**Hand-over after the customer visit: hand-held upholstery cleaning attachment for wet/dry vacuums**

The customer sells wet/dry vacuums to car owners and households. Their users clean seats, sofas and carpets with a spray can, a brush and a bare tube. They want one attachment that sprays cleaning liquid, brushes it in and sucks the dirty water away. They need 50,000 a year.

**Fits and power**
- It pushes onto plain vacuum tubes of 32 and 35 mm outside diameter, straight for 45 mm, without loose adapters.
- The vacuum gives suction only. No cable or battery on the attachment.
- The air path must be at least 150 mm² everywhere. With the inlet blocked, the vacuum pulls 25 kPa.

**Use**
- One hand holds it and works the spray.
- One pass scrubs and picks up a strip at least 60 mm wide.
- It carries at least 300 ml of liquid and is refilled at a tap.
- Each squeeze gives at least 0.5 ml, for no more than 35 N at the fingers.
- It keeps spraying when laid on its side, and doesn't drip when tipped.
- Users want to see when the water runs clean, and to open the dirty-water path for rinsing without tools.

**Abuse**
- A 150 N squeeze with the spray outlet clogged must break nothing.
- People lean on the brush with 50 N, and drag the suction edge over fabric with 50 N on it.

**Size and mass**
- It goes in the vacuum's accessory box: 290 mm high, 180 mm long and 100 mm wide at most.
- No more than 350 g empty, because it is used at arm's length inside cars.

**Environment**
- Water with mild, neutral detergent, 5 to 40 °C, with grit, lint and hair in the dirty water.

How it is made, and by whom, is open.

# The design

**What the hand and the vacuum can give**

With no power on the tool, the fingers must make the spray pressure. I aim for 3 bar at the nozzle. The load cases are:

- Spraying: 3 bar, at most 35 N at the fingers.
- Clogged: 150 N at the fingers, with the liquid locked in the pump.
- Blocked suction: 25 kPa on every wall of the air path.
- Scrubbing and dragging: 50 N on the brush, 50 N on the suction edge.

**Where the bottle, hand and air path go**

The tool is a pistol. The bottle hangs under the head, the trigger is behind it, and the grip follows. The air runs over the top of the head and down the back of the grip to the vacuum tube. Spray and suction stay separate.

| Choice | Taken | Alternative | Why it loses |
|---|---|---|---|
| Working the pump | lever, 57 mm to the fingers and 28 mm to the plunger | plunger pushed directly | 28.5 N of pressure and 21 N of spring make 49.5 N, over 35 N |
| Plunger | 11 mm, 7 mm stroke | 16 mm | (60 + 21) / 2.04 = 40 N at the same lever |
| Bottle | 61 mm across | 75 mm | the finger gap at mid-trigger falls from 21 to 14 mm |
| Dirty-water path | open trough under a lift-off clear cover | passage formed between the two shells | puts the seam in dirty water, and rinsing needs a screwdriver |
| Tube socket | two tapers, one behind the other | 35 mm socket and a reducer | the reducer is a loose adapter |

**Making pressure with 35 N**

The 11 mm plunger has an area of 95 mm², so a 7 mm stroke moves 0.67 ml. The trigger swings 14.25° about a 4 mm pin. The return spring gives about 14 N at rest and 21 N at full stroke. At 3 bar the fingers need (28.5 + 21) / 2.04 = 24 N before friction.

The O-ring stands still in the barrel and the smooth plunger slides through it. Its 2 mm cord sits in a 1.75 mm gap, a squeeze of about 12%. That keeps friction low, but the full return relies on grease.

Two 4 mm balls on light springs serve as valves. The nozzle's slit is 0.8 by 0.33 mm, about 0.2 mm², much like a 0.5 mm round hole. It sprays a flat fan along the rows of bristles.

**When the nozzle clogs**

At 150 N the lever puts 305 N on the plunger. Less the spring, that makes about 30 bar. The barrel is weakest round the O-ring, where its radii are 7.25 and 8.8 mm: 3 × (77.4 + 52.6) / (77.4 − 52.6) = 16 MPa in polypropylene. The pivot pin carries 150 + 305 = 455 N. With the pin centred, each shell's boss takes half of that over 4 × 5.2 mm, or 11 MPa. But nothing holds it endways: slid about 2 mm aside, it leaves 3 mm in one boss and about 20 MPa there, so the clogged test must be run with the pin in that place. There is no relief valve, so the delivery tube is a 35 bar type with clamps behind its barbs. That rating is for room temperature, and at 40 °C PA12 keeps about 70% of it, or 25 bar. A clogged squeeze goes beyond that, but such tubes are usually rated at a third of their burst pressure, which leaves 3 × 25 = 75 bar against 30. The supplier must confirm the burst pressure at 40 °C.

**Liquid at any angle**

The bottle's straight part alone holds about 290 ml (29.5 mm inside radius, 108 mm high, less the rounded base). A soft silicone dip tube ends in a pickup weighted with four washers, about 5.6 g, which pull it to the lowest point. A mesh keeps grit from the valves. Air enters through an umbrella valve, which liquid presses shut when the tool tips.

**Keeping dirty water off the seam**

Behind the suction lip, a one-piece clear tray lies over the joint between the shells. It is glued to the duct and the rear cover, so the three make one trough. The top cover hooks in at the rear and snaps into two ears at the front. A pinch frees it. Vacuum draws it shut without a gasket.

Two vanes prop the roof where the channel is wide. Behind them the 1.8 mm roof spans about 52 mm. At 25 kPa, taken as a strip on its own, it sees 0.025 × 52² / 8 × 6 / 1.8² = 16 MPa and sags about 2 mm. Near the slot the roof is 3 mm thick, so that drag doesn't bow it and pull the barbs out of the ears.

In the grip the air uses only the rear half of the tube. The front half is left for the trigger's swing.

**Scrubbing**

Eight tufts over seven, at 9.3 mm pitch, give a strip of 7 × 9.3 + 3.5 = 68.6 mm. The plate's flanges sit behind the shells' wall, and ribs back the plate, so scrubbing pushes it against the body.

**Pieces and how they are made**

At 50,000 a year, moulds pay for nearly every plastic piece.

| Pieces | Material | Process and what it asks |
|---|---|---|
| Left and right shell | ABS | injection moulded, pulled sideways; 2.2 mm wall, drafted ribs, one slide behind the ear |
| Duct with tube socket | ABS | injection moulded; tapered bores for long cores |
| Top cover, rear cover, tray | clear PC | injection moulded in polished tools; open, drafted channels |
| Trigger | PA6-GF30 | injection moulded; hollow from behind, side pin for the pivot |
| Brush plate | PP | injection moulded, then tufted; blind holes |
| Nozzle, pump cylinder, gland, hose fittings | PP | injection moulded; parting lines off the seals, ultrasonic welds |
| Plunger | acetal | injection moulded; parted at its open end |
| Neck adapter, pickup, pickup cap | PP | injection moulded; slides or jaws behind the barbs of the adapter and pickup |
| Collar | PP | injection moulded, thread turned; a relief for the tool |
| Bottle | PET | blow moulded; round corners, base arched along the pull |
| Vent valve | silicone | compression moulded; a small bead |
| Neck gasket | EPDM | die cut from sheet |
| Return and valve springs | stainless steel | coiled |

Bought parts are the filament tufts, O-ring, valve balls, pivot pin, seven 2.9 × 13 screws, hoses, two clamps, mesh and washers.

**Putting it together**

1. Tuft the plate and weld a fitting to the nozzle.
2. Load the cylinder with balls, springs, hose fittings, plunger, O-ring and gland, and weld it shut.
3. Clamp the delivery tube to pump and nozzle, then add the plate.
4. Fit vent valve, gasket and collar to the adapter.
5. Glue tray and rear cover to the duct.
6. Lay duct, trigger, pin, sprayer and adapter in the left shell, and push on the feed hose.
7. Close the right shell and drive the screws.
8. Snap on the top cover, push on the dip tube with its pickup, and screw on the bottle.

**Check against the brief**

| Target | Verdict |
|---|---|
| 32 and 35 mm tubes, 45 mm straight | fit met: they sink 40 and 12.5 mm into the socket; how firmly they hold is to be tested |
| No cable or battery; one hand | no cable or battery: met, the fingers drive the pump; one hand: to be tried with large hands, as the 21 mm finger gap shrinks to about half at the trigger's foot |
| Air path 150 mm² | to be tested: about 205 mm² estimated at the narrowest, less when the roof sags |
| 25 kPa | to be tested |
| 60 mm strip | met: 68.6 mm of bristles, slot about 75 mm |
| 300 ml, refilled at a tap | met: about 370 ml to the brim, bottle unscrews |
| 0.5 ml a squeeze | met: 0.67 ml, about 0.63 after play |
| 35 N at the fingers | to be tested: 24 N before friction, up to 31 N estimated with it |
| Sprays on its side, no drips | to be tested |
| Visible path, rinsed without tools | met for the channel under the top cover; missed for the duct behind it, which doesn't open and is only flushed through. The rear cover, still glued in the model below, must come off by hand too before release, on a seal, so that a brush reaches straight down the grip; its catch, which also has to hold the top cover's hooks, and its tightness at 25 kPa have to be worked out, and it adds a part |
| 150 N with a clogged outlet | to be tested, at 40 °C too |
| 50 N on the brush | to be tested |
| 50 N on the dragged edge | to be tested: about 58 N estimated without suction |
| 290 × 180 × 100 mm | met: 255 × 159 × 89 mm |
| 350 g empty | met by estimate, 299 g; to be weighed |
| Detergent, grit, 5 to 40 °C | to be tested |
| 50,000 a year | met by the choice of processes; capacity to be confirmed |

**Weak spots, accepted unless noted**

- A hard snag unsnaps the top cover.
- Each tube sinks only about 13 mm into its own taper.
- The duct's wall grows to 4.1 mm at the end of the 32 mm taper, which invites sink marks.
- The ears are only 1.3 mm thick.
- Not accepted yet: the delivery tube's 35 bar rating leaves little above 30 bar, and falls short of it at 40 °C, where a clogged squeeze uses up part of the reserve against bursting. Unless the supplier confirms that reserve, a higher-rated tube must replace it.
- The clamps' range must be confirmed with the supplier.

design.py (build123d, millimetres) builds the pieces and their assembly, and ends with product, the parts list, where each made piece names the folder of its shop programs. Its other words: bodies: what moves as one, the first standing still; joins: how the copies of a body hold; joints: a tree, each at 0 in the pose drawn; holds_by: the pair that keeps a setting, or hand, or load; lifted: off the floor for this move; flexible: thin and springy; stops: copies that meet at the end of a range; followers: pushed along until they touch; springs: their two ends; order: each copy with the way it comes from, and how far; show: about six seconds of the product at work; stands: false if it is held, hung or bolted down; comes_out: pulls right out; in_place: wound, tied or threaded where it sits; yearly: how many are made in a year; spec: the ratings, loads, sizes and flows of such a product; lead: screwed in along its way. Part 1 of 2:

FILE: design.py
"""Upholstery attachment for a wet/dry vacuum: trigger sprayer, brush and suction slot."""
from functools import cache
from math import atan, cos, degrees, pi, radians, sin, sqrt, tan

from build123d import *


# The bottle stands on the z axis. Outlines are (x, z), facet corners (x, half width, z), round profiles (r, z).
WALL, RIB, PLAY, DRAFT, GATE_MARK = 2.2, 1, 0.1, 0.6, 0.5
BASE = (Align.CENTER, Align.CENTER, Align.MIN)

# Body
CROWN, SLOPE, LEAN, GRIP_ANGLE = 2, 13.5, 3.5, 14  # degrees: rim walls, deck, front face, flank of the grip
NOSE_X, LIP_Z, MOUTH, FACE_X, NECK_Z = -36.5, 247.3, 75.5, -31.4, 167.5
TUBE_X, TUBE_R, GRIP_X, CUFF_Z, PUMP_Z = 96, 19.5, 65, 57, 195
BAND_NOSE, BAND_TOP, BAND_STEP = (-34.5, 44.5, 241.5), (73, 22.2, 215.7), 0.6
BAND_FRONT, BAND_REAR, CHIN = (-27, 41.8, 218), (66.5, 22.6, 203.3), (-26, 28.5, 181)
ELBOW_REAR, THROAT = (TUBE_X, TUBE_R, 150), (38.5, 12.5, 162)
HEEL = [(GRIP_X, 5, 75), (GRIP_X, 12, 79), (86, 15, 57)]  # bevel under the trigger
NECK = [(-30, 187), (-30, NECK_Z), (21, NECK_Z), (21, 176), (5, 182)]
NECK_FRONT, NECK_SIDE = [(-21.8, 0, 178.5), (-16, 0, NECK_Z), (-20.3, 23, 178.5)], [(-20.5, 23, 179), (-14.5, 17.5, 168.5), (16, 15.5, 168)]
EAR, EAR_WALL = [(-34, 238), (-33.7, 246.2), (-31.5, 246.3), (-26.3, 244.4), (-24, 238)], 1.3
BARB_X, BARB_Z, BARB, FLEX = (-31.7, -27.5), 242.8, 0.7, 1.1  # the top cover snaps into the ears; FLEX is the room that its walls bend into
GRIP_LINE, GROOVE_W, GROOVE_DEPTH = [(98, 121.5), (84.5, 111.3), (84.5, 72.8), (98, 62.3)], 0.9, 0.45
TRIGGER_SLOT = [(50, 79.2), (70, 79.2), (70, 150), (57, 150), (50, 143)]
LIP_H = 1.5  # tongue and rebate along the seam
GRIP_FRAMES, SLOT_PLAY = [(89.5, 100), (85.5, 123)], 0.6  # ribs across the grip, which meet from x on, behind the trigger's swing
LUGS, LUG_T = [(89, 75.5), (84.5, 157)], 2.4  # screw bosses that pass through the duct's lugs
SCREWS = [(-8, 222, -16), (-13, 186, -4), (27, 176, 0), (50, 212, -4), (90.5, GRIP_FRAMES[1][1], 0),
          *[(x, z, LUG_T / 2 + PLAY) for x, z in LUGS]]  # x, z, y of the boss's tip; from the right side
BOSS_D, PILOT_D, WELL_D, WELL_FLOOR, SCREW_L = 5.8, 2.4, 6.2, 2, 13

# Suction covers and duct
COVER_WALL, ROOF_Z, ROOF_SLOPE, ROOF_R, COVER_END, LAP = 1.8, 246, 14.2, 600, [(73.4, 217.4), (70.4, 227.5)], 3
HOOD_Z, HOOD = 210, [(-37, 0), (-35.5, -43.8), (100, -15.1), (100, 15.1), (-35.5, 43.8)]  # plan (x, y) of the top cover, carried down to HOOD_Z
VANE, VANE_Y = [(-17, 237), (30, 226), (41, 238), (-16.5, 252)], 13  # two vanes stand on the tray and prop the roof against the vacuum
PAD, PAD_T, PAD_RAMP = [(-33, 40), (20, 27.5)], 3, 18  # (x along the slope, half width) in the roof, which thickens inward so that drag on its lip can't bow the barbs out of the ears
TOE = [(70, 220.5), (76.4, 217), (76.5, 214.8), (70, 214.6)]  # the top cover's walls hook into the rear cover
TRAY, TRAY_WALL, CLOSE = [(-35, 39.9), (69.5, 18.7), (82, 18.5)], 1.5, 0.05  # (x, half width) of the channel's floor; CLOSE is the gap of its laps
TRAY_SIDE, TRAY_LIP = [(-33.8, 206), (79.5, 206), (78.5, 255), (-32.9, 255)], LIP_Z - 0.5
TONGUE, TONGUE_T, TONGUE_H = [(-26, 220), (65, 220), (66, 260), (-27, 260)], 0.9, 2  # under the top cover's roof, lapping inside the tray's walls
RAMP_FOOT, DUCT_FLOOR = (-25, 240), [(88.3, 168.3), (75.3, 210), (67.5, 235)]  # the lip's back and the passage's front wall, on which the tray's ends lie
RIM, RIM_WALL, REBATE = [(80.5, 211.7), (111, 151), (130, 150)], 1.3, 2
BACK_X, BACK_R, FOOT_Z = 117, 11, 6
SOCKET = [(17.8, FOOT_Z), (17.15, 32), (16.35, 33), (15.4, 68)]  # taper seats for 35 and 32 mm vacuum tubes
TUBE_LINE = [(75, 25.2), (88.5, 33.8), (100.5, 46.3), (100.5, 96), (117, 113)]

# Brush and nozzle, in the front face's plane: (half width, height above the nozzle)
WINDOW = [(0, 33.5), (38.9, 32.8), (38.9, 22.5), (28.3, -5), (26.8, -8.7), (0, -9.5)]
PLATE_WALL, PLATE_BACK, PLATE_FLANGES = 2.4, 3.9, [(60, 31.3, 35.6), (44, -10.6, -7.2)]  # flanges: width, from, to
CHIN_PLANES = [Plane((0, -5.5, 0), z_dir=(side * 0.04, -0.57, 1)) for side in (-1, 1)]
TUFT_ROWS, TUFT_PITCH, TUFT_D, TUFT_ROOT, TUFT_TIP = [(8, 25.3), (7, 17.2)], 9.3, 3.5, -6, 11.5
NOZZLE_D, NOZZLE_SEAT, NOZZLE_BACK, NOZZLE_FLANGE_D, NOZZLE_FLANGE_T = 11, -3, -10, 14, 1.4
NOTCH_Z, NOTCH_ANGLE, TIP_BORE, ORIFICE = -1.7, 46, 0.8, 0.5  # the notch opens the bore's domed end as wide as a round ORIFICE

PIVOT_X, PIVOT_Z, PIN_D, PIN_L = 68.5, 167, 4, 26
TRIGGER_W, TRIGGER_BACK, TRIGGER_HEEL, TRIGGER_FOOT, ARM_X = 15, 75.5, 70, 80.4, 67
PLUNGER_D, STROKE, PLUNGER_L, DOME_R, POCKET_L, HEAD_D, HEAD_L = 11, 7, 21, 15, 16, 11.7, 4.5
BARREL_D, BARREL_L, GLAND_D, GLAND_L, RING_CORD, RING_GROOVE, RAM_PLAY = 17.6, 18.5, 14.5, 2.3, 2, 2.7, 0.08
PUMP_FLANGE, VALVE_Y, VALVE_D, VALVE_SEAT, VALVE_ROOM, BALL_D = (20, 24, 3), 4.75, 5.6, 3, 7, 4
PLUG_L, PLUG_TAPER, WELD_BAND, FITTING_T, PORT_D = 5, 0.05, 0.15, 1.5, 1.8
SPIGOT_L, SHANK_L, HOSE_D, HOSE_BORE, CLAMP_W, CLAMP_T = 8, 5.5, 5, 3, 5, 0.5
RING_Z = BARREL_L - GLAND_L - RING_GROOVE / 2
SPRAY_BAR, BLOCKED_BAR = 3, 30  # at work, and with 150 N on the trigger and the nozzle clogged
SWING = round(2 * degrees(atan(STROKE / 2 / (PUMP_Z - PIVOT_Z))), 2)
RETURN_SPRING = dict(wire=0.8, outer=7, active_coils=15, fitted_length=STROKE + 1 + POCKET_L, free_length=38)
BALL_OUT = BALL_D * (sqrt(0.5) - 0.5)  # a ball's centre stands so far out of its 90 degree seat
BALL_TO_SPRING, SPRING_IN = sqrt((BALL_D / 2) ** 2 - 1.5 ** 2), 0.3
VALVE_SPRING = dict(wire=0.2, outer=3.4, active_coils=6, fitted_length=round(VALVE_ROOM - BALL_OUT - BALL_TO_SPRING + SPRING_IN, 2), free_length=6.5)
PLUNGER_X = ARM_X - DOME_R / cos(radians(SWING / 2)) + DOME_R - PLUNGER_L
PUMP_X, VALVE_L = PLUNGER_X - STROKE - 1, VALVE_SEAT + VALVE_ROOM + PLUG_L

# Bottle, collar and neck adapter. The neck is an SPI 35-400 finish: T 34.6, E 32.2, 6 threads an inch.
BOTTLE_R, BOTTLE_WALL, SHOULDER, RIM_Z, RIM_BORE, THROAT_D = 30.4, 0.9, (109.5, 139.5), 161.8, 27.6, 31
PUSH_UP, PUSH_UP_R = 1.5, 90  # two mould halves release no round push-up: the base is arched along their pull
NECK_T, NECK_E, PITCH, THREAD_Z, CREST_W, FLANK, LEAD_IN = 34.6, 32.2, 4.23, 154.8, 1, 30, 30  # the last two in degrees
COLLAR_Z, COLLAR_TOP, COLLAR_RIBS, COLLAR_T, COLLAR_E, RELIEF_Z = 151.5, 166.2, 10, 34.9, 32.5, 158.2
COLLAR_THREAD_Z = THREAD_Z - CREST_W - (NECK_T - COLLAR_E) / 2 * tan(radians(FLANK)) - 0.02  # its upper flank carries the bottle's
FLANGE_Z, FLANGE_T, FLANGE_D, STEM_D, WAIST_D, WAIST_FLATS, CUP_WALL, SHELF_T = 163, 1.6, 32.2, 28, 25, 19, 1.8, 1.3
ADAPTER_DECK, GASKET_T, GASKET_BORE, VENT_Y, VENT_STEM = NECK_Z + WALL + 0.25, 1.5, 24.4, 7, 2
FEED_Z, DIP_Z = ADAPTER_DECK + 3, FLANGE_Z - GASKET_T - 1  # the adapter's spigots stand clear of its rims
PICKUP_AT, PICKUP_AXIS, PICKUP_SEAT, PICKUP_SPIGOT, SWELL_L = (-3, -13, 11.5), (-0.15, 0.1, 1), 8.5, 5, 14
CAP_D, CAP_Z, CAP_LAP, CAP_WALL, CAP_BEAD, CAP_RAMP = 16.6, -5.8, 2.4, 1.1, 0.38, (0.7, 1.4)
CAP_LUG = 3  # width of the cap's two snap lugs
WEIGHTS, WEIGHT_D, WEIGHT_BORE, WEIGHT_T, MESH_D, MESH_T = 4, 14, 7.4, 1.6, 16.5, 0.3
DIP_BENDS, FEED_BENDS = [(-3, -1, 120), (-6, -3, 92), (-7.8, -6, 68)], [(4, -2.5, 191)]


def facet(*corners):
    """The plane of a facet on the left side, looking outward."""
    a, b, c = (Vector(x, -y, z) for x, y, z in corners)
    normal = (b - a).cross(c - a)
    return Plane(a, z_dir=normal if normal.Y < 0 else -normal)


def box(x0, x1, z0, z1):
    return [(x0, z0), (x1, z0), (x1, z1), (x0, z1)]


def face_x(z):
    return FACE_X + (z - PUMP_Z) * tan(radians(LEAN))


def seat_z(x):
    return BAND_NOSE[2] - (x - BAND_NOSE[0]) * tan(radians(SLOPE))


def hood_y(x):
    """Half the top cover's width on its seat."""
    (x0, y0), (x1, y1) = HOOD[-1], HOOD[-2]
    return y0 + (x - x0) * (y1 - y0) / (x1 - x0) - (seat_z(x) - HOOD_Z) * tan(radians(1))


FACE = Plane((FACE_X, 0, PUMP_Z), (0, -1, 0), (-cos(radians(LEAN)), 0, sin(radians(LEAN))))
SEAT = facet(*[(x, hood_y(x), seat_z(x)) for x in (-30, 70)], (70, 0, seat_z(70) + 0.3))
DECK = Plane(SEAT.intersect(Axis.Z), z_dir=(SEAT.z_dir.X, 0, SEAT.z_dir.Z))  # lies on the seat's ridge
RAMP, APRON = (Plane((x0, 0, z0), z_dir=(z1 - z0, 0, x0 - x1)) for (x0, z0), (x1, z1) in ((RAMP_FOOT, (-31, LIP_Z)), DUCT_FLOOR[:2]))
BAND = facet(BAND_NOSE, BAND_TOP, (BAND_REAR[0], BAND_REAR[1] + BAND_STEP, BAND_REAR[2]))
CHEEK, ELBOW = facet(BAND_FRONT, BAND_REAR, CHIN), facet(BAND_REAR, ELBOW_REAR, THROAT)
DUCT_SIDE = facet(BAND_TOP, (TUBE_X, TUBE_R + 0.1, 150), (BACK_X, TUBE_R - 0.6, 150))
DUCT_BACK, COVER_BACK = (facet((BACK_X, 0, 150), (BACK_X - 0.2, 10, 150), (BACK_X + dx, 0, PUMP_Z)) for dx in (0.5, -4))
HUMP_FOOT, COVER_SLANT = facet((114, 0, 128.5), (97, 0, 115.5), (97, 20, 116)), Plane((90.5, 0, 220), z_dir=(25, 0, 18))
ROOF = Pos(0, 0, ROOF_Z) * Rot(0, ROOF_SLOPE, 0)
OUTLINE = [(NOSE_X, LIP_Z + 2), (NOSE_X, 237), (face_x(231), 231), (face_x(189.5), 189.5), (-27.3, 180.5), (35, 164), (GRIP_X, 135),
           (GRIP_X, 75), (89, 54), (100, 54), (100, 214), (-26, LIP_Z + 2)]
SPINE = [BAND_TOP[::2], BAND_REAR[::2], ELBOW_REAR[::2], (TUBE_X, CUFF_Z), (70, CUFF_Z), (70, 0), (130, 0)]  # where the shells meet the duct
AHEAD = [(-45, 205), (COVER_END[0][0], 205), *COVER_END, (COVER_END[1][0], 275), (-45, 275)]  # where the top cover reaches
BEHIND_TRIGGER = [(TRIGGER_HEEL, TRIGGER_FOOT), (TRIGGER_BACK, 150), (TRIGGER_BACK, 220), (100, 220), (100, 60), (TRIGGER_HEEL, 60)]


def prism(points, depth=46, taper=0, inset=0, both=False):
    """A side outline, drawn out from the centre plane to the left or to both sides."""
    with BuildPart() as p:
        with BuildSketch(Plane.XZ):
            Polygon(*points, align=None)
            if inset:
                offset(amount=-inset, kind=Kind.INTERSECTION)
        extrude(amount=depth)
        if taper:
            draft(p.faces().filter_by(Plane.XZ, reverse=True), Plane.XZ, taper)
        if both:
            mirror(about=Plane.XZ)
    return p.part


def under(solid, *planes, inset=0):
    """What lies under all the planes."""
    for plane in planes:
        solid = solid.split(plane.offset(-inset), Keep.BOTTOM)
    return solid


def turned(*points):
    with BuildPart() as p:
        with BuildSketch(Plane.XZ):
            Polygon(*points, align=None)
        revolve(axis=Axis.Z)
    return p.part


def ring(outer, inner, z0, z1):
    return turned(*box(inner / 2, outer / 2, z0, z1))


def style_line(points):
    """The path of a styling groove, right through from side to side."""
    with BuildPart() as p:
        with BuildSketch(Plane.XZ):
            with BuildLine():
                FilletPolyline(*points, radius=1)
                offset(amount=GROOVE_W / 2, side=Side.BOTH)
            make_face()
        extrude(amount=25, both=True)
    return p.part


# ---- Shells

@cache
def body(inset=0):
    """Head, elbow and grip of the left side: one outline under four facets."""
    blank = prism(OUTLINE, taper=CROWN, inset=inset)
    with BuildPart() as p:
        with BuildSketch(Plane.XY.offset(50)):
            with BuildLine():
                side = CenterArc((TUBE_X, 0), TUBE_R - inset, 270 - GRIP_ANGLE, 90 + GRIP_ANGLE)
                flank = PolarLine(side @ 0, 40, 180 - GRIP_ANGLE)
                Polyline(flank @ 1, ((flank @ 1).X, 0), side @ 1)
            make_face()
        extrude(amount=110)
        add(blank, mode=Mode.INTERSECT)
        add(under(blank, BAND, CHEEK, inset=inset))
        add(under(blank, ELBOW.offset(-inset), Plane.XY.offset(BAND_REAR[2])))
    return p.part


@cache
def hood(inset=0):
    """The side walls of the top cover, as a solid."""
    with BuildPart() as p:
        with BuildSketch(Plane.XY.offset(HOOD_Z)):
            Polygon(*HOOD, align=None)
            if inset:
                offset(amount=-inset, kind=Kind.INTERSECTION)
        extrude(amount=65)
        draft(p.faces().filter_by(Plane.XY, reverse=True), Plane.XY.offset(HOOD_Z), 1)
    return p.part


def ledge(inset=0):
    """The step round the lip, on which the top cover and the tray sit."""
    with BuildPart() as p:
        add(under(prism(box(-45, 90, HOOD_Z + 1, 270), 50), SEAT.reverse(), inset=-inset))
        lip = hood(COVER_WALL + FLEX + inset) + prism(box(-50, -20, 230, 275), MOUTH / 2 - inset)
        top, back = (Plane(face.origin, z_dir=face.z_dir - (0, tan(radians(DRAFT)), 0)) for face in (Plane.XY.offset(LIP_Z), RAMP))
        add(under(lip, top, back if inset > 0 else RAMP, inset=inset), mode=Mode.SUBTRACT)  # outside, a slide forms the lip's back
    return p.part


@cache
def form(inset=0):
    """The left side as a solid: its outside, or the room within a wall."""
    with BuildPart() as p:
        add(body(inset))
        if inset in (0, WALL):
            fronts = p.faces().filter_by(lambda f: f.normal_at().X < -0.1 and abs(f.normal_at().Y) < 0.1)
            fillet([e for e in fronts.edges() if max(v.Y for v in e.vertices()) < -5 and e.center().Z < 237], 0.8 if inset else 2.5)
        if not inset:
            (x0, _, z0), (x1, _, z1) = BAND_FRONT, BAND_REAR
            add(under(prism([(x0 + 1, z0), (x1, z1), (x1 + 2, z1 + 4), (x0 + 1, z0 + 4)]), BAND))  # raised band
        heel = prism(box(60, TUBE_X, 50, 90))
        add(heel - under(heel, facet(*HEEL), inset=inset), mode=Mode.SUBTRACT)
        add(under(prism(NECK, 30, DRAFT, inset), facet(*NECK_FRONT), facet(*NECK_SIDE), inset=inset))
        with Locations((TUBE_X, 0, 50)):  # cuff round the duct
            Cylinder(TUBE_R - inset, 30, align=BASE)
        split(bisect_by=Plane.XZ)
        add(ledge(inset), mode=Mode.SUBTRACT)
        if not inset:  # the lip glides over the fabric
            fillet(p.edges().filter_by(lambda e: e.length > 30 and e.center().X < NOSE_X + 1 and e.center().Z > LIP_Z - 1), 0.8)
    return p.part


def window(grow=0):
    """The brush plate's outline."""
    with BuildSketch() as s:
        Polygon(*WINDOW, *[(-u, v) for u, v in WINDOW[-2:0:-1]], align=None)
        if grow:
            offset(amount=grow, kind=Kind.INTERSECTION)
    return s.sketch


def round_barb(side, above):
    """The barb's outline, seen from the side, with room beside and above it."""
    x0, x1 = BARB_X[0] - side, BARB_X[1] + side
    return prism([(x0, seat_z(x0)), (x1, seat_z(x1)), (x1, BARB_Z + above), (x0, BARB_Z + above)], both=True)


def waist(grow=0):
    """The adapter's section between its flanges. Its flats key it, and face along the seam so that they don't wedge the shells apart."""
    x, lean = WAIST_FLATS / 2 + grow, FLANGE_D / 2 * tan(radians(DRAFT))
    with BuildSketch() as s:
        Circle(WAIST_D / 2 + grow)
        Polygon((x, 0), (x - lean, FLANGE_D / 2), (lean - x, FLANGE_D / 2), (-x, 0), (lean - x, -FLANGE_D / 2), (x - lean, -FLANGE_D / 2), align=None, mode=Mode.INTERSECT)
    return s.sketch


@cache
def openings():
    """Room for the brush plate, the neck adapter, the trigger and the duct."""
    with BuildPart() as p:
        with BuildSketch(Plane.XY.offset(1)):
            add(window(PLAY))
        frame = extrude(amount=-10, mode=Mode.PRIVATE)
        add(FACE * (frame - under(frame, Plane.XY.offset(PLATE_WALL + PLAY - PLATE_BACK), *CHIN_PLANES, inset=PLATE_WALL + PLAY)))
        with BuildSketch(Plane.XY.offset(NECK_Z - 1)):
            add(waist(PLAY))
        extrude(amount=WALL + 2)
        add(prism(TRIGGER_SLOT, TRIGGER_W / 2 + SLOT_PLAY, 3, both=True))
        add(prism([*SPINE, (130, 228), (BAND_TOP[0], 228)], 35, 1, -PLAY, both=True))
    return p.part


def rib(x, z, length, tip, angle=0, thick=RIB):
    """A rib from (x, z) at an angle in the side view, from its tip at y = -tip out to the wall."""
    return Pos(x, -tip, z) * Rot(0, -angle, 0) * prism(box(0, length, -thick / 2, thick / 2), 46 - tip, -DRAFT)


def post(x, z, y, d, taper=DRAFT):
    """A round boss from its tip at y out to the left."""
    return Pos(x, y, z) * Rot(90, 0, 0) * turned((0, 0), (d / 2, 0), (d / 2 + 65 * tan(radians(taper)), 65), (0, 65))


def seam(inset):
    return form(inset).faces().filter_by(Plane.XZ).sort_by(Axis.Y)[-1]


@cache
def half_shell():
    """What both shells share, drawn for the left."""
    flange_x, front_x, fin_z = PUMP_X - PUMP_FLANGE[2], PUMP_X - VALVE_L - FITTING_T - 0.3 - RIB, BARREL_D / 2 + 0.9
    backing = FACE.from_local_coords((0, 0, NOZZLE_SEAT - NOZZLE_FLANGE_T - 0.15))
    with BuildPart() as ribs:
        for side in (-1, 1):  # pump cradle
            add(rib(front_x, PUMP_Z + side * fin_z, 34, 1))
        add(rib(front_x + RIB / 2, PUMP_Z - fin_z, 2 * fin_z, VALVE_Y + HOSE_D / 2 + CLAMP_T + 0.4, 90))
        add(rib(PUMP_X + 12, PUMP_Z - fin_z, 2 * fin_z, BARREL_D / 2 + 0.2, 90))
        add(prism(box(flange_x - 0.2, PUMP_X + 0.2, PUMP_Z - 15, PUMP_Z + 15), PUMP_FLANGE[0] / 2 + PLAY, DRAFT), mode=Mode.SUBTRACT)
        add(rib(backing.X, backing.Z, 12, NOZZLE_D / 2 - 0.7))  # behind the nozzle's flange
        for z, tip in ((191.5, 23), (205, 27), (225.3, 32)):  # behind the brush plate
            add(rib(face_x(z), z, 10, tip))
        for x, z in GRIP_FRAMES:  # keep the grip's flanks off the trigger
            add(rib(GRIP_X, z, TUBE_X - GRIP_X, 0) - prism(box(GRIP_X - 2, x, z - 2, z + 2), TRIGGER_W / 2 + SLOT_PLAY + 0.2, DRAFT))
        add(post(PIVOT_X, PIVOT_Z, -TRIGGER_W / 2 - 0.3, PIN_D + 3.4, 1))  # the pivot's boss and its brace
        add(rib(PIVOT_X - 20, PIVOT_Z, 35, TRIGGER_W / 2 + 0.8, thick=1.5))
        add(post(PIVOT_X, PIVOT_Z, -TRIGGER_W / 2, PIN_D + 0.3, -DRAFT), mode=Mode.SUBTRACT)
        add(form(WALL / 2), mode=Mode.INTERSECT)
    with BuildPart() as p:
        add(form())
        add(form(WALL), mode=Mode.SUBTRACT)
        add(style_line(GRIP_LINE) - body(GROOVE_DEPTH), mode=Mode.SUBTRACT)
        ear = prism(EAR)
        add(under(ear, BAND) - under(ear, BAND, inset=EAR_WALL) - round_barb(0.5, PLAY))
        add(ribs.part)
    return p.part

@cache
def make_left_shell():
    past_seam = Pos(0, 5, 0) * prism(OUTLINE, 5, inset=WALL)
    with BuildPart() as bosses:
        for x, z, y in SCREWS:
            add(post(x, z, y, BOSS_D))
            add(rib(x - 5, z, 10, LUG_T + 2 * PLAY - y))
        add(form(WALL / 2) + past_seam, mode=Mode.INTERSECT)
    with BuildPart() as pilots:
        add([post(x, z, y, PILOT_D, -DRAFT) for x, z, y in SCREWS])
        add(form(WALL) + past_seam, mode=Mode.INTERSECT)
    with BuildPart() as p:
        add(half_shell())
        extrude(seam(WALL / 2 + PLAY) - seam(WALL), LIP_H, dir=(0, 1, 0))
        add(bosses.part)
        add([openings(), pilots.part], mode=Mode.SUBTRACT)
    return p.part


def wells():
    """The screws' counterbores and holes, drawn on the left."""
    return [post(x, z, -y - WELL_FLOOR, WELL_D) + post(x, z, -y, 3.3, 0) for x, z, y in SCREWS]


@cache
def make_right_shell():
    with BuildPart() as bosses:
        for x, z, y in SCREWS:
            add(post(x, z, -y, WELL_D + 2.6))
        add(form(WALL / 2) + Pos(0, 20, 0) * prism(OUTLINE, 20, inset=WALL), mode=Mode.INTERSECT)
    with BuildPart() as p:
        add(half_shell())
        extrude(seam(WALL / 2) - seam(WALL + 0.2), LIP_H + 0.2, dir=(0, -1, 0), mode=Mode.SUBTRACT)
        add(bosses.part)
        add([openings(), *wells()], mode=Mode.SUBTRACT)
    return p.part.mirror(Plane.XZ)


# ---- Suction channel

def roof(inset=0):
    """All that lies under the covers' arched roof."""
    with BuildPart() as p:
        with Locations(ROOF * Pos(0, 0, -ROOF_R)):
            Cylinder(ROOF_R - inset, 300, rotation=(0, 90, 0))
    return p.part


@cache
def hump(inset=0, lean=False):
    """The square-shouldered upper part of the duct; its back leans forward in the rear cover."""
    with BuildPart() as p:
        add(under(prism(box(55, 125, 105, 235), 30), DUCT_SIDE, COVER_BACK if lean else DUCT_BACK, HUMP_FOOT, inset=inset))
        fillet(max(p.edges().filter_by(lambda e: e.length > 80), key=lambda e: e.center().X - e.center().Y), BACK_R - inset)
        mirror(about=Plane.XZ)
    return p.part


def above_rim():
    return prism([(60, 222.6), *RIM, (130, 240), (60, 240)], inset=-REBATE, both=True)


def under_seat():
    left = under(prism(box(-60, 100, 190, 260), 60), SEAT)
    return left + left.mirror(Plane.XZ)


def mouth(inset=COVER_WALL):
    """The suction slot, and below it the notch for the shells' lip."""
    y = MOUTH / 2 + FLEX
    left = under(prism([(-40, 230), (-30, 230), (-30, 258), (-36.5, 258)]), facet((0, y, LIP_Z), (1, y, LIP_Z), (0, y - 1, LIP_Z + 19)))
    return (left + left.mirror(Plane.XZ)) & roof(inset)


def top_cover_form(inset=0):
    with BuildPart() as p:
        add(hood(inset) & roof(inset))
        fillet(p.faces().filter_by(GeomType.CYLINDER).edges().filter_by(lambda e: e.length > 100), 0.7 if inset else 1.5)
    return p.part


def top_cover_reach():
    """Where the top cover reaches; its toes pass outside the tray."""
    return prism(AHEAD, both=True) + (prism(TOE, both=True) - tray_form(-PLAY))


@cache
def make_top_cover():
    """It hooks in at the rear and snaps into the ears; pinched just behind them, it lifts off to be rinsed."""
    (x0, z0), (x1, z1) = VANE[:2]
    half = under(prism(VANE, 2), facet((x0, 0.65, z0), (x1, 0.65, z1), (x0, 0.8, z0 + 14)))
    vane = Pos(0, -VANE_Y) * under(half + half.mirror(Plane.XZ), DECK.reverse(), inset=TRAY_WALL + CLOSE)
    tongues = (tray_form(TRAY_WALL + PLAY, -1) & prism(TONGUE, both=True)) - tray_form(TRAY_WALL + PLAY + TONGUE_T)
    with BuildPart() as pad:
        with BuildSketch(Plane(ROOF).offset(-COVER_WALL + PLAY)):
            Polygon(*[(x, -y) for x, y in PAD], *PAD[::-1], align=None)
        extrude(amount=-PAD_T, taper=90 - PAD_RAMP)
    with BuildPart() as p:
        add(top_cover_form())
        for x in BARB_X:
            with BuildSketch(Plane.YZ.offset(x)), Locations((hood_y(x), BARB_Z)):
                Polygon((-1, -2), (-0.1, -2), (BARB, -0.4), (BARB, 0), (-1, 0), align=None)
        mirror(loft(), about=Plane.XZ)
        add([top_cover_form(COVER_WALL), mouth()], mode=Mode.SUBTRACT)
        add([v & roof(COVER_WALL / 2) for v in (vane, vane.mirror(Plane.XZ))])
        add((tongues & roof(COVER_WALL / 2)) - roof(COVER_WALL + TONGUE_H))
        add((pad.part & roof(COVER_WALL / 2)) - roof(PAD_T))
        add(top_cover_reach(), mode=Mode.INTERSECT)
        add(under_seat(), mode=Mode.SUBTRACT)
        fillet(p.edges().filter_by(lambda e: e.length > 30 and e.center().X < -34), 0.6)  # the lip glides over the fabric
    return p.part


def tray_form(inset=0, lean=1):
    """The tray's plan as a solid whose sides lean in by so many degrees."""
    base = Plane.XY.offset(200)
    half = [(x, y - inset + (seat_z(x) - base.origin.Z) * tan(radians(lean))) for x, y in TRAY]
    with BuildPart() as p:
        with BuildSketch(base):
            Polygon(*[(x, -y) for x, y in half], *half[::-1], align=None)
        extrude(amount=60)
        draft(p.faces().filter_by(Plane.XY, reverse=True), base, lean)
    return p.part


def under_tray(grow=0):
    """All that lies under the lip, the deck and the duct's front wall."""
    block = prism(box(-60, 110, 180, 280), 60, both=True)
    return under(block, RAMP.offset(grow), Plane.XY.offset(LIP_Z + CLOSE)) + under(block, DECK.offset(grow), APRON.offset(grow + CLOSE))


def tray_under(inset):
    """The tray's outside, up to a cover's roof."""
    with BuildPart() as p:
        add(tray_form() & roof(inset))
        fillet(p.faces().filter_by(GeomType.CYLINDER).edges().filter_by(lambda e: abs(e.center().Y) > 10), 0.6)
    return p.part


@cache
def make_tray():
    """A one-piece floor with side walls. It carries the dirty water over the shells' seam and down into the duct."""
    end = COVER_END[1][0] - PLAY
    with BuildPart() as p:
        add(tray_under(COVER_WALL + CLOSE) & prism([(-45, 190), (end + 1, 190), (end - 1, 275), (-45, 275)], both=True))
        add(tray_under(2 * (COVER_WALL + CLOSE)))
        add(tray_form(TRAY_WALL, -1) - under(under_tray(TRAY_WALL), Plane.XY.offset(TRAY_LIP)), mode=Mode.SUBTRACT)
        add(under_tray(), mode=Mode.SUBTRACT)
        add(prism(TRAY_SIDE, both=True), mode=Mode.INTERSECT)
    return p.part


@cache
def rear_cover_form(inset=0):
    with BuildPart() as p:
        add(under(hump(RIM_WALL + 0.05 + inset, True) & roof(COVER_WALL + 0.05 + inset), COVER_SLANT, inset=inset))
        top = p.faces().filter_by(lambda f: f.normal_at().Z > 0.5)
        fillet(top.edges().filter_by(lambda e: e.center().X > 60), 0.7 if inset else 1.5)
    return p.part


def toe_room():
    """Longer than the toe, for its gate mark."""
    return Pos(0.35, 0, -0.2) * prism(TOE, inset=-PLAY, both=True)


@cache
def make_rear_cover():
    tip = COVER_END[1][0] - LAP
    with BuildPart() as p:
        add(rear_cover_form())
        add(rear_cover_form(COVER_WALL), mode=Mode.SUBTRACT)
        add(above_rim(), mode=Mode.INTERSECT)
        add(prism(AHEAD, both=True) - prism(box(60, 80, 222, 235), 17.1, both=True), mode=Mode.SUBTRACT)  # a tongue laps under the top cover's roof
        add(toe_room(), mode=Mode.SUBTRACT)
        split(bisect_by=Plane.YZ.offset(tip))
        add(prism([(tip - 1, 220), (tip + 5, 220), (tip + 5, 223.3), (tip - 1, 226.5)], 17.5, both=True), mode=Mode.SUBTRACT)  # bevelled toward the flow
    return p.part


@cache
def duct_rooms():
    """The passage with the rear cover's rebate, the tube socket, and the pocket under the floor."""
    step = SOCKET[-1][1]
    bore = Pos(TUBE_X, 0, 0) * turned((0, step), (TUBE_R - WALL - 0.8, step), (TUBE_R - WALL, 150), (0, 150))
    floor = prism([(TUBE_X + 3, step), (TUBE_X + WALL, 150), *DUCT_FLOOR, (130, 235), (130, step)], both=True)
    passage = ((bore + hump(WALL)) & floor) + (hump(RIM_WALL) & above_rim())
    socket = Pos(TUBE_X, 0, 0) * turned((0, FOOT_Z), (SOCKET[0][0] + 0.6, FOOT_Z), (SOCKET[0][0], FOOT_Z + 1), *SOCKET[1:], (0, step))
    rest = [(TRIGGER_BACK + 0.05, PUMP_Z + 2), (TRIGGER_BACK + 0.05, PUMP_Z + 6.5)]  # the land on which the trigger's arm rests
    pocket = prism([(86.5, 165), (77.5, PUMP_Z), *rest, (73, 210), (50, 211), (50, 164)], both=True) & hump(WALL)
    return passage, socket, pocket


@cache
def make_duct():
    lid = SOCKET[-1][1] + WALL
    pivot, heel, back = Vector(PIVOT_X, PIVOT_Z), Vector(BEHIND_TRIGGER[0]), Vector(BEHIND_TRIGGER[1])
    low, high = (pivot + (heel + (back - heel).normalized() * up + (0.03, 0) - pivot).rotate(Axis.Z, SWING) for up in (0, 2.4))
    with BuildPart() as p:
        with Locations((TUBE_X, 0, 0)):
            add(turned((0, FOOT_Z), (19.7, FOOT_Z), (20.2, 7), (20.2, 13), (TUBE_R, 14.7), (TUBE_R, 150), (0, 150)))
        add(hump())
        add(prism([*SPINE, *RIM[::-1]], 30, 1, both=True), mode=Mode.INTERSECT)
        add(style_line(TUBE_LINE) - Pos(TUBE_X, 0, 0) * ring(2 * (TUBE_R - GROOVE_DEPTH), 0, 0, 120), mode=Mode.SUBTRACT)
        add(Pos(TUBE_X, 0, 0) * ring(2 * (TUBE_R - WALL - PLAY), 0, 50, 75) & prism(box(70, 110, 50, lid), 20, 1, both=True))  # spigot in the shells' cuff
        with BuildSketch(Plane.XZ):  # lugs
            with Locations(*[(x + 5, z - 1) for x, z in LUGS]):
                RectangleRounded(20.4, 12.4, 1.5)
            with Locations(*LUGS):
                Circle(BOSS_D / 2 + 0.2, mode=Mode.SUBTRACT)
        extrude(amount=LUG_T / 2, both=True)
        add(prism([low, (TUBE_X + 1, low.Y), (TUBE_X + 1, high.Y), high], TRIGGER_W / 2, DRAFT, both=True))  # stops the trigger's heel
        add(duct_rooms(), mode=Mode.SUBTRACT)
    return p.part


# ---- Brush and nozzle

def behind_face(depth):
    """All that lies so far behind the crowned front face and the chin."""
    sag = 60 * tan(radians(CROWN))
    with BuildPart() as p:
        with BuildSketch(Plane.XZ) as s:
            Polygon((-60, -30), (60, -30), (60, -sag - depth), (0, -depth), (-60, -sag - depth), align=None)
            fillet(s.vertices().sort_by(Axis.Y)[-1], 200)
        extrude(amount=50, both=True)
    return under(p.part, *CHIN_PLANES, inset=depth)


def tuft_hole(grip=0, top=1):
    r = TUFT_D / 2 + grip
    return turned((0, TUFT_ROOT), (r, TUFT_ROOT), (r + (top - TUFT_ROOT) * tan(radians(DRAFT)), top), (0, top))


def nozzle_flange(grow=0):
    """Its two flats keep the fan along the rows of tufts. Its pocket is longer by the gate mark."""
    with BuildSketch() as s:
        Circle(NOZZLE_FLANGE_D / 2 + (grow + GATE_MARK if grow else 0))
        Rectangle(2 * NOZZLE_FLANGE_D, NOZZLE_D + 0.4 + 2 * grow, mode=Mode.INTERSECT)
    return s.sketch


TUFTS = [((k - (n - 1) / 2) * TUFT_PITCH, v) for n, v in TUFT_ROWS for k in range(n)]


@cache
def make_brush_plate():
    with BuildPart() as flanges:
        with BuildSketch():
            for width, low, high in PLATE_FLANGES:
                Polygon(*box(-width / 2, width / 2, low, high), align=None)
        extrude(amount=-10, taper=-1)
        add(behind_face(WALL + PLAY) - behind_face(PLATE_BACK), mode=Mode.INTERSECT)
    with BuildPart() as p:
        extrude(window(-0.05), -10)
        draft(p.faces().filter_by(Plane.XY, reverse=True), Plane.XY, 1)
        add(behind_face(0) - behind_face(PLATE_WALL), mode=Mode.INTERSECT)
        add(flanges.part)
        with Locations(*TUFTS):
            add(turned((0, -1.6), (TUFT_D / 2 + 1.5, -1.6), (TUFT_D / 2 + 1.4, TUFT_ROOT - 1.4), (0, TUFT_ROOT - 1.4)))
            add(tuft_hole(), mode=Mode.SUBTRACT)
        with BuildSketch(Plane.XY.offset(-1.5)):  # the nozzle's pocket
            add(nozzle_flange(1.8))
        extrude(amount=NOZZLE_SEAT - NOZZLE_FLANGE_T + PLAY + 1.5)
        with BuildSketch(Plane.XY.offset(NOZZLE_SEAT)):
            add(nozzle_flange(PLAY))
        extrude(amount=-NOZZLE_FLANGE_T, mode=Mode.SUBTRACT)
        add(ring(NOZZLE_D + 0.4, 0, NOZZLE_SEAT, 1), mode=Mode.SUBTRACT)
    return p.part


@cache
def make_tuft():
    with BuildPart() as p:
        add(tuft_hole(0.045, -1))
        for count, root, tip in ((1, 0, 0), (6, 0.7, 1.3), (12, 1.35, 2.5)):
            for k in range(count):
                way = Vector(1, 0).rotate(Axis.Z, 360 * k / count)
                start, end = way * root + (0, 0, -1.2), way * tip + (0, 0, TUFT_TIP)
                add(Solid.make_cone(0.3, 0.55, (end - start).length, Plane(start, z_dir=end - start)))
    return p.part


@cache
def make_nozzle():
    """A flat-fan tip: a V notch cuts the bore's domed end open."""
    r = NOZZLE_D / 2
    with BuildPart() as p:
        add(turned((0, -0.3), (1.5, -0.4), (2.9, -1.1), (3.1, -1.8), (3.9, -1.8), (4.1, -0.5), (r - 0.3, -0.5), (r, -0.8), (r, NOZZLE_SEAT),
                   (4.4, NOZZLE_SEAT), (4.3, NOZZLE_BACK), (0, NOZZLE_BACK)))
        with BuildSketch(Plane.XY.offset(NOZZLE_SEAT)):
            add(nozzle_flange())
        extrude(amount=-NOZZLE_FLANGE_T)
        add([nozzle_notch(), nozzle_bore()], mode=Mode.SUBTRACT)
    return p.part


def nozzle_notch():
    half = -NOTCH_Z * tan(radians(NOTCH_ANGLE / 2))
    return Rot(0, 0, 90) * prism([(0, NOTCH_Z), (half, 0), (-half, 0)], 3.5, both=True)


def nozzle_bore():
    r, seat, dome = TIP_BORE / 2, NOZZLE_BACK + PLUG_L + 0.3, NOTCH_Z + 0.02
    with BuildPart() as p:
        with BuildSketch(Plane.XZ):
            with BuildLine():
                Polyline((0, dome + r), (0, NOZZLE_BACK), (VALVE_D / 2, NOZZLE_BACK), (VALVE_D / 2 - PLUG_TAPER, seat), (1.2, seat), (1.1, -3), (r, -2.3), (r, dome))
                RadiusArc((r, dome), (0, dome + r), -r)
            make_face()
        revolve(axis=Axis.Z)
    return p.part


# ---- Trigger and pump

@cache
def trigger_form(inset=0):
    lean = tan(radians(SWING / 2))
    with BuildPart() as p:
        with BuildSketch(Plane.XZ) as s:
            with BuildLine():
                front = ThreePointArc((55.6, 150), (51.3, 114), (40.3, 84.8))
                foot = ThreePointArc(front @ 1, (55, 81.9), (TRIGGER_BACK, TRIGGER_FOOT))
                Polyline(foot @ 1, (TRIGGER_BACK + 5, TRIGGER_FOOT), (TRIGGER_BACK + 5, PUMP_Z + 5), (ARM_X + 4.5 * lean, PUMP_Z + 4.5),
                         (ARM_X - 10 * lean, PUMP_Z - 10), front @ 0)
            make_face()
            fillet(s.vertices().sort_by(Axis.X)[0], 3)
            if inset:
                offset(amount=-inset, kind=Kind.INTERSECTION)
        extrude(amount=TRIGGER_W)
        split(bisect_by=facet((PIVOT_X, TRIGGER_W / 2, 0), (PIVOT_X, TRIGGER_W / 2, 1), (PIVOT_X - 30, TRIGGER_W / 2 - 0.5, 0)).offset(-inset), keep=Keep.BOTTOM)
        fillet(p.faces().sort_by(Axis.Y)[0].edges().filter_by(GeomType.LINE, reverse=True), 0.8 if inset else 2.5)
        mirror(about=Plane.XZ)
    return p.part


def pivot_hole():
    return post(PIVOT_X, PIVOT_Z, TRIGGER_W / 2 + 1, PIN_D + 0.2, 0)


@cache
def make_trigger():
    with BuildPart() as p:
        add(trigger_form())
        add(trigger_form(2), mode=Mode.SUBTRACT)  # open at the back
        add(prism(BEHIND_TRIGGER, both=True), mode=Mode.SUBTRACT)
        add(pivot_hole(), mode=Mode.SUBTRACT)
    return p.part


def pump_bore():
    """A guide for the plunger's head, and a counterbore for the O-ring and its gland."""
    r, shoulder = HEAD_D / 2 + RAM_PLAY, RING_Z - RING_GROOVE / 2
    return turned((0, 0), (r, 0), (r + 0.13, shoulder), (GLAND_D / 2 - 0.02, shoulder), (GLAND_D / 2 + 0.03, BARREL_L - 0.3), (GLAND_D / 2 + 0.2, BARREL_L), (0, BARREL_L))


@cache
def make_pump_cylinder():
    """Barrel, spring post, flange and two valve chambers."""
    t = PUMP_FLANGE[2]
    with BuildPart() as p:
        add(turned((0, 0), (BARREL_D / 2 + 0.2, 0), (BARREL_D / 2, BARREL_L), (0, BARREL_L)))
        add(pump_bore(), mode=Mode.SUBTRACT)
        add(turned((0, 0), (2.1, 0), (1.9, PLUNGER_L - 4), (1.2, PLUNGER_L - 3), (0, PLUNGER_L - 3)))
        with Locations((0, 0, -t)):
            Box(*PUMP_FLANGE, align=BASE)
        with BuildSketch(Plane.XY.offset(-t)):  # web between the chambers
            Rectangle(3, 3.6)
        extrude(amount=t - VALVE_L, taper=1)
        with Locations((-VALVE_Y, 0), (VALVE_Y, 0)):
            add(turned((0, -t), (4.25, -t), (4.1, -VALVE_L), (0, -VALVE_L)))
            add(turned((0, 0), (PORT_D / 2, 0), (PORT_D / 2, -VALVE_SEAT + (BALL_D - PORT_D) / 2), (BALL_D / 2, -VALVE_SEAT), (VALVE_D / 2 - PLUG_TAPER * VALVE_L / PLUG_L, -VALVE_SEAT),
                       (VALVE_D / 2, -VALVE_L), (0, -VALVE_L)), mode=Mode.SUBTRACT)
    return p.part


def ram_r(z):
    """The plunger's radius; it has the least draft that moulds, and its nominal size half way along the O-ring's track."""
    return PLUNGER_D / 2 - (z - (RING_Z - STROKE / 2 - 1)) * tan(radians(0.52))


@cache
def make_plunger():
    """A smooth ram with a cup for the spring and a domed end. Its head can't pass the O-ring and gland."""
    r, head = PLUNGER_D / 2, HEAD_D / 2
    dome = PLUNGER_L - DOME_R + sqrt(DOME_R ** 2 - (r - 0.7) ** 2)
    with BuildPart() as p:
        with BuildSketch(Plane.XZ):
            with BuildLine():
                Polyline((0, PLUNGER_L), (0, PLUNGER_L - 2), (2.2, PLUNGER_L - 2), (2.3, POCKET_L), (3.6, POCKET_L), (3.8, 0),
                         (head, 0), (head - 0.05, HEAD_L), (ram_r(HEAD_L), HEAD_L), (ram_r(dome - 1.2), dome - 1.2), (r - 0.7, dome))
                RadiusArc((r - 0.7, dome), (0, PLUNGER_L), -DOME_R)
            make_face()
        revolve(axis=Axis.Z)
    return p.part


@cache
def make_gland():
    """Shuts the O-ring in and guides the plunger next to it; welded like the hose fittings."""
    r, bore = GLAND_D / 2, [(ram_r(BARREL_L - STROKE - 1 + z) + RAM_PLAY, z) for z in (FITTING_T, -GLAND_L)]
    return turned(*bore, (r - 0.2, -GLAND_L), (r - 0.02, 0.3 - GLAND_L), (r - 0.02, -1.4), (r + WELD_BAND, -1.2), (r + WELD_BAND, 0),
                  (BARREL_D / 2, 0), (BARREL_D / 2, FITTING_T))


def spigot(z, way=1, bore=HOSE_BORE):
    """The profile of a barbed hose spigot that stands on z."""
    steps = [(0.15, 0), (0.15, SHANK_L), (0.4, SHANK_L), (0.4, SHANK_L + 0.2), (0.1, SPIGOT_L), ((PORT_D - HOSE_BORE) / 2, SPIGOT_L)]
    return [(bore / 2 + dr, z + way * dz) for dr, dz in steps]

@cache
def make_hose_fitting():
    """A plug with a ball seat, a hose spigot, and a band that melts in an ultrasonic shear weld."""
    r = VALVE_D / 2
    return turned((PORT_D / 2, (BALL_D - PORT_D) / 2 - PLUG_L), (BALL_D / 2, -PLUG_L), (r - 0.3, -PLUG_L), (r - PLUG_TAPER, 0.5 - PLUG_L), (r - 0.02, -1.4), (r + WELD_BAND, -1.2), (r + WELD_BAND, 0),
                  (4.25, 0), (4.25, FITTING_T), *spigot(FITTING_T))


def make_clamp():
    """A one-ear clamp, pinched shut behind the barb."""
    with BuildPart() as p:
        with BuildSketch():
            Circle(HOSE_D / 2 + CLAMP_T)
            with Locations((0, -HOSE_D / 2 - 1.2)):
                RectangleRounded(3, 2.4, 0.5)
            Circle(HOSE_D / 2 - 0.03, mode=Mode.SUBTRACT)
        extrude(amount=CLAMP_W)
    return p.part


def make_spring(wire, outer, fitted_length, **_):
    return ring(outer, outer - 2 * wire, 0, fitted_length)


def make_hose(start, way_in, end, way_out, bends=(), grip=SPIGOT_L):
    """A 3 x 5 hose, straight where it is gripped."""
    a, b = Vector(start) + Vector(way_in).normalized() * SPIGOT_L, Vector(end) - Vector(way_out).normalized() * grip
    with BuildPart() as p:
        with BuildLine():
            Line(start, a)
            Spline(a, *bends, b, tangents=(way_in, way_out))
            Line(b, end)
        with BuildSketch(Plane(start, z_dir=way_in)):
            Circle(HOSE_D / 2)
            Circle(HOSE_BORE / 2, mode=Mode.SUBTRACT)
        sweep()
    return p.part


def make_dip_tube():
    """Its lower end swells over the pickup's spigot."""
    r, crest, top = PICKUP_SPIGOT / 2, PICKUP_SEAT + SHANK_L + 1, PICKUP_SEAT + SWELL_L
    with BuildPart() as p:
        add(make_hose((0, 0, DIP_Z), (0, 0, -1), (PICKUP * Pos(0, 0, top - 1)).position, -Vector(PICKUP_AXIS), DIP_BENDS, 3))
        add(PICKUP * turned((r, PICKUP_SEAT), (r + 1.1, PICKUP_SEAT), (r + 1, crest), (r + 0.6, top - 2), (HOSE_D / 2 - 0.1, top),
                            (HOSE_BORE / 2 + 0.1, top), (HOSE_BORE / 2 + 0.1, top - 1.5), (r + 0.1, crest + 1.5)))
    return p.part


# ---- Bottle and neck

def thread(root, crest, z, first, last, width=CREST_W):
    """A coarse right-hand thread between two radii, from turn first to turn last; turn 0 is at height z. Both ends run out as lead-ins."""
    way = 1 if crest > root else -1
    foot = root - 0.3 * way
    spread = width / 2 + abs(crest - foot) * tan(radians(FLANK))
    with BuildPart() as p:
        with BuildLine():
            Helix(PITCH, PITCH * (last - first), root)
        with BuildSketch(Plane.XZ):
            Polygon((foot, -spread), (crest, -width / 2), (crest, width / 2), (foot, spread), align=None)
        sweep(is_frenet=True)
        for turn, inward in ((0, 1), (last - first, -1)):
            corners = [(root - 0.1 * way, -3), (crest + 0.1 * way, LEAD_IN), (crest + 3 * way, LEAD_IN), (crest + 3 * way, -3)]
            a, b, *rest = (Vector(r, 0).rotate(Axis.Z, 360 * turn + inward * angle) for r, angle in corners)
            with BuildSketch(Plane.XY.offset(PITCH * (turn + inward * LEAD_IN / 720))):
                with BuildLine():
                    ThreePointArc(a, Vector((root + crest) / 2, 0).rotate(Axis.Z, 360 * turn + inward * (LEAD_IN - 3) / 2), b)
                    Polyline(b, *rest, a)
                make_face()
            extrude(amount=PITCH / 2, both=True, mode=Mode.SUBTRACT)
    return Pos(0, 0, z + PITCH * first) * Rot(0, 0, 360 * first) * p.part


@cache
def bottle_form(inset=0):
    """The outside or the inside, with the blown tube that is trimmed off at the rim."""
    r, throat, neck, mouth_r, top = BOTTLE_R - inset, THROAT_D / 2 - inset, NECK_E / 2 - inset, RIM_BORE / 2 + BOTTLE_WALL - inset, RIM_Z + 15
    neck_ring = [(throat, 143), (16.3, 144.35), (neck, 145.8)] if inset else [(throat, 143), (19.6, 143.7), (19.6, 144.9), (neck, 145.8)]
    with BuildPart() as p:
        with BuildSketch(Plane.XZ) as s:
            with BuildLine():
                Polyline((0, inset), (r, inset), (r, SHOULDER[0]))
                shoulder = TangentArc((r, SHOULDER[0]), (throat, SHOULDER[1] - inset / 2), tangent=(0, 1))
                Polyline(shoulder @ 1, *neck_ring, (neck, 148), (neck + 1.2, 149), (neck + 1.2, 150.3), (neck, 151.2),
                         (neck, RIM_Z - inset), (mouth_r, RIM_Z - inset), (mouth_r, top), (0, top), (0, inset))
            make_face()
            fillet(s.vertices().group_by(Axis.Y)[0].sort_by(Axis.X)[-1], 8 - inset)
            fillet(s.vertices().filter_by_position(Axis.Y, 130, 141), 2 + inset)
        revolve(axis=Axis.Z)
        with BuildSketch(Plane.XZ), Locations((0, PUSH_UP - PUSH_UP_R)):
            Circle(PUSH_UP_R + inset)
        extrude(amount=BOTTLE_R, both=True, mode=Mode.SUBTRACT)
        add(thread(neck, NECK_T / 2 - inset - 0.3 * bool(inset), THREAD_Z, -0.15, 1.1, CREST_W - 0.6 * inset))
    return p.part


@cache
def make_bottle():
    """Blown from a tube of extrusion-grade PET, not stretched from a preform; the neck is as thin as the wall."""
    with BuildPart() as p:
        add(bottle_form())
        add(bottle_form(BOTTLE_WALL), mode=Mode.SUBTRACT)
        split(bisect_by=Plane.XY.offset(RIM_Z), keep=Keep.BOTTOM)
    return p.part


@cache
def collar_blank():
    """The collar as moulded, with a plain bore."""
    r, lip = COLLAR_E / 2, FLANGE_Z + FLANGE_T
    with BuildPart() as grip:
        for z, top, top_w, foot, foot_w in ((COLLAR_Z, 22.5, 7, 19.2, 13), (COLLAR_TOP - 0.6, 21.1, 4.4, 19, 7.4)):
            with BuildSketch(Plane.XY.offset(z)):
                Polygon((foot, -foot_w / 2), (top, -top_w / 2), (top, top_w / 2), (foot, foot_w / 2), align=None)
        loft()
    with BuildPart() as p:
        add(turned((COLLAR_T / 2 + 0.2, COLLAR_Z), (20.4, COLLAR_Z), (20, COLLAR_TOP - 0.4), (19.6, COLLAR_TOP), (18.6, COLLAR_TOP), (18.4, NECK_Z - 0.4),
                   (STEM_D / 2 + 0.3, NECK_Z - 0.4), (STEM_D / 2 + 0.2, lip), (r - 0.07, lip), (r + 0.05, COLLAR_Z + 1.2)))
        with PolarLocations(0, COLLAR_RIBS, 270):
            add(grip.part)
        with BuildSketch(Plane.XY.offset(COLLAR_Z)):  # the ribs are cored from below
            with PolarLocations(20.1, COLLAR_RIBS, 270):
                Rectangle(1.6, 4.4)
        extrude(amount=9.5, taper=1.5, mode=Mode.SUBTRACT)
    return p.part


@cache
def make_collar():
    """A full-depth thread can't strip off a core, and the moulds have none that unscrews: it is cut, and ends in a relief."""
    with BuildPart() as p:
        add(collar_blank())
        add(ring(COLLAR_T, 0, COLLAR_Z, FLANGE_Z + FLANGE_T), mode=Mode.SUBTRACT)
        add(thread(COLLAR_T / 2, COLLAR_E / 2, COLLAR_THREAD_Z, -1, 2) & (collar_blank() & ring(COLLAR_T + 2, 0, COLLAR_Z, RELIEF_Z)))
    return p.part


@cache
def make_neck_adapter():
    """A flanged cup with a spigot each way and the vent's holes. Its origin is under the flange."""
    shelf, deck, feed, dip = (z - FLANGE_Z for z in (NECK_Z - PLAY, ADAPTER_DECK, FEED_Z, DIP_Z))
    seat, root, port = GASKET_BORE / 2 + 0.3, HOSE_D / 2, PORT_D / 2
    with BuildPart() as p:
        add(turned((0, 0), (0, deck + 2), (STEM_D / 2 - 0.1, deck + 2), (STEM_D / 2, FLANGE_T), (FLANGE_D / 2, FLANGE_T), (FLANGE_D / 2, 0),
                   (seat, 0), (seat, -GASKET_T), (seat - 1.2, -GASKET_T), (seat - 1.2, 0)))
        for low, high in ((FLANGE_T, shelf - SHELF_T), (shelf, deck)):
            with BuildSketch(Plane.XY.offset(low)):
                Circle(FLANGE_D / 2)
                add(waist(), mode=Mode.SUBTRACT)
            extrude(amount=high - low, mode=Mode.SUBTRACT)
        with BuildSketch(Plane.XY.offset(FLANGE_T)):
            add(waist(-CUP_WALL))
        extrude(amount=deck + 2 - FLANGE_T, taper=-DRAFT, mode=Mode.SUBTRACT)
        add(turned((0, dip - SPIGOT_L), *spigot(dip, -1)[::-1], (root - 0.2, dip), (root, FLANGE_T / 2), (root - 0.2, feed), *spigot(feed), (0, feed + SPIGOT_L)))
        add(turned((0, dip - SPIGOT_L), (port + 0.05, dip - SPIGOT_L), (port - 0.1, FLANGE_T), (port + 0.05, feed + SPIGOT_L), (0, feed + SPIGOT_L)), mode=Mode.SUBTRACT)
        with BuildSketch():
            with Locations((0, VENT_Y)):
                Circle(VENT_STEM / 2)
            with Locations((-2.3, VENT_Y), (2.3, VENT_Y)):
                Circle(0.5)
        extrude(amount=FLANGE_T, mode=Mode.SUBTRACT)
    return p.part


@cache
def make_vent_valve():
    """An umbrella whose rim presses on the adapter."""
    r = VENT_STEM / 2
    return turned((0, -1.3), (1.5, -1.3), (3.8, -0.45), (3.8, 0.35), (3.4, 0.35), (1.5, -0.5), (r, -0.5), (r, FLANGE_T), (r + 0.45, FLANGE_T), (r + 0.45, FLANGE_T + 0.5), (0.6, FLANGE_T + 2), (0, FLANGE_T + 2))


@cache
def make_gasket():
    return ring(FLANGE_D, GASKET_BORE, 0, GASKET_T)


@cache
def make_pickup():
    """The ramp of its groove strips off the core, and draws the cap's rim against the mesh."""
    r, shoulder, bore = CAP_D / 2, CAP_LAP + MESH_T, PICKUP_SPIGOT / 2 - 0.75
    with BuildPart() as p:
        with BuildSketch(Plane.XZ):
            with BuildLine():
                RadiusArc((9.6, 1.6), (3.7, PICKUP_SEAT), -7.5)
                Polyline((3.7, PICKUP_SEAT), *spigot(PICKUP_SEAT, bore=PICKUP_SPIGOT)[:-1], (bore - 0.1, PICKUP_SEAT + SPIGOT_L), (bore, 7))
                RadiusArc((bore, 7), (6.5, shoulder), 7)
                Polyline((6.5, shoulder), (r + 0.05, shoulder), (r + CAP_BEAD, CAP_RAMP[1] + 0.5), (r + CAP_BEAD, CAP_RAMP[1]),
                         (r, CAP_RAMP[0]), (r, 0.4), (r + 0.2, 0), (9.9, 0), (9.9, 1.2), (9.6, 1.6))
            make_face()
        revolve(axis=Axis.Z)
    return p.part
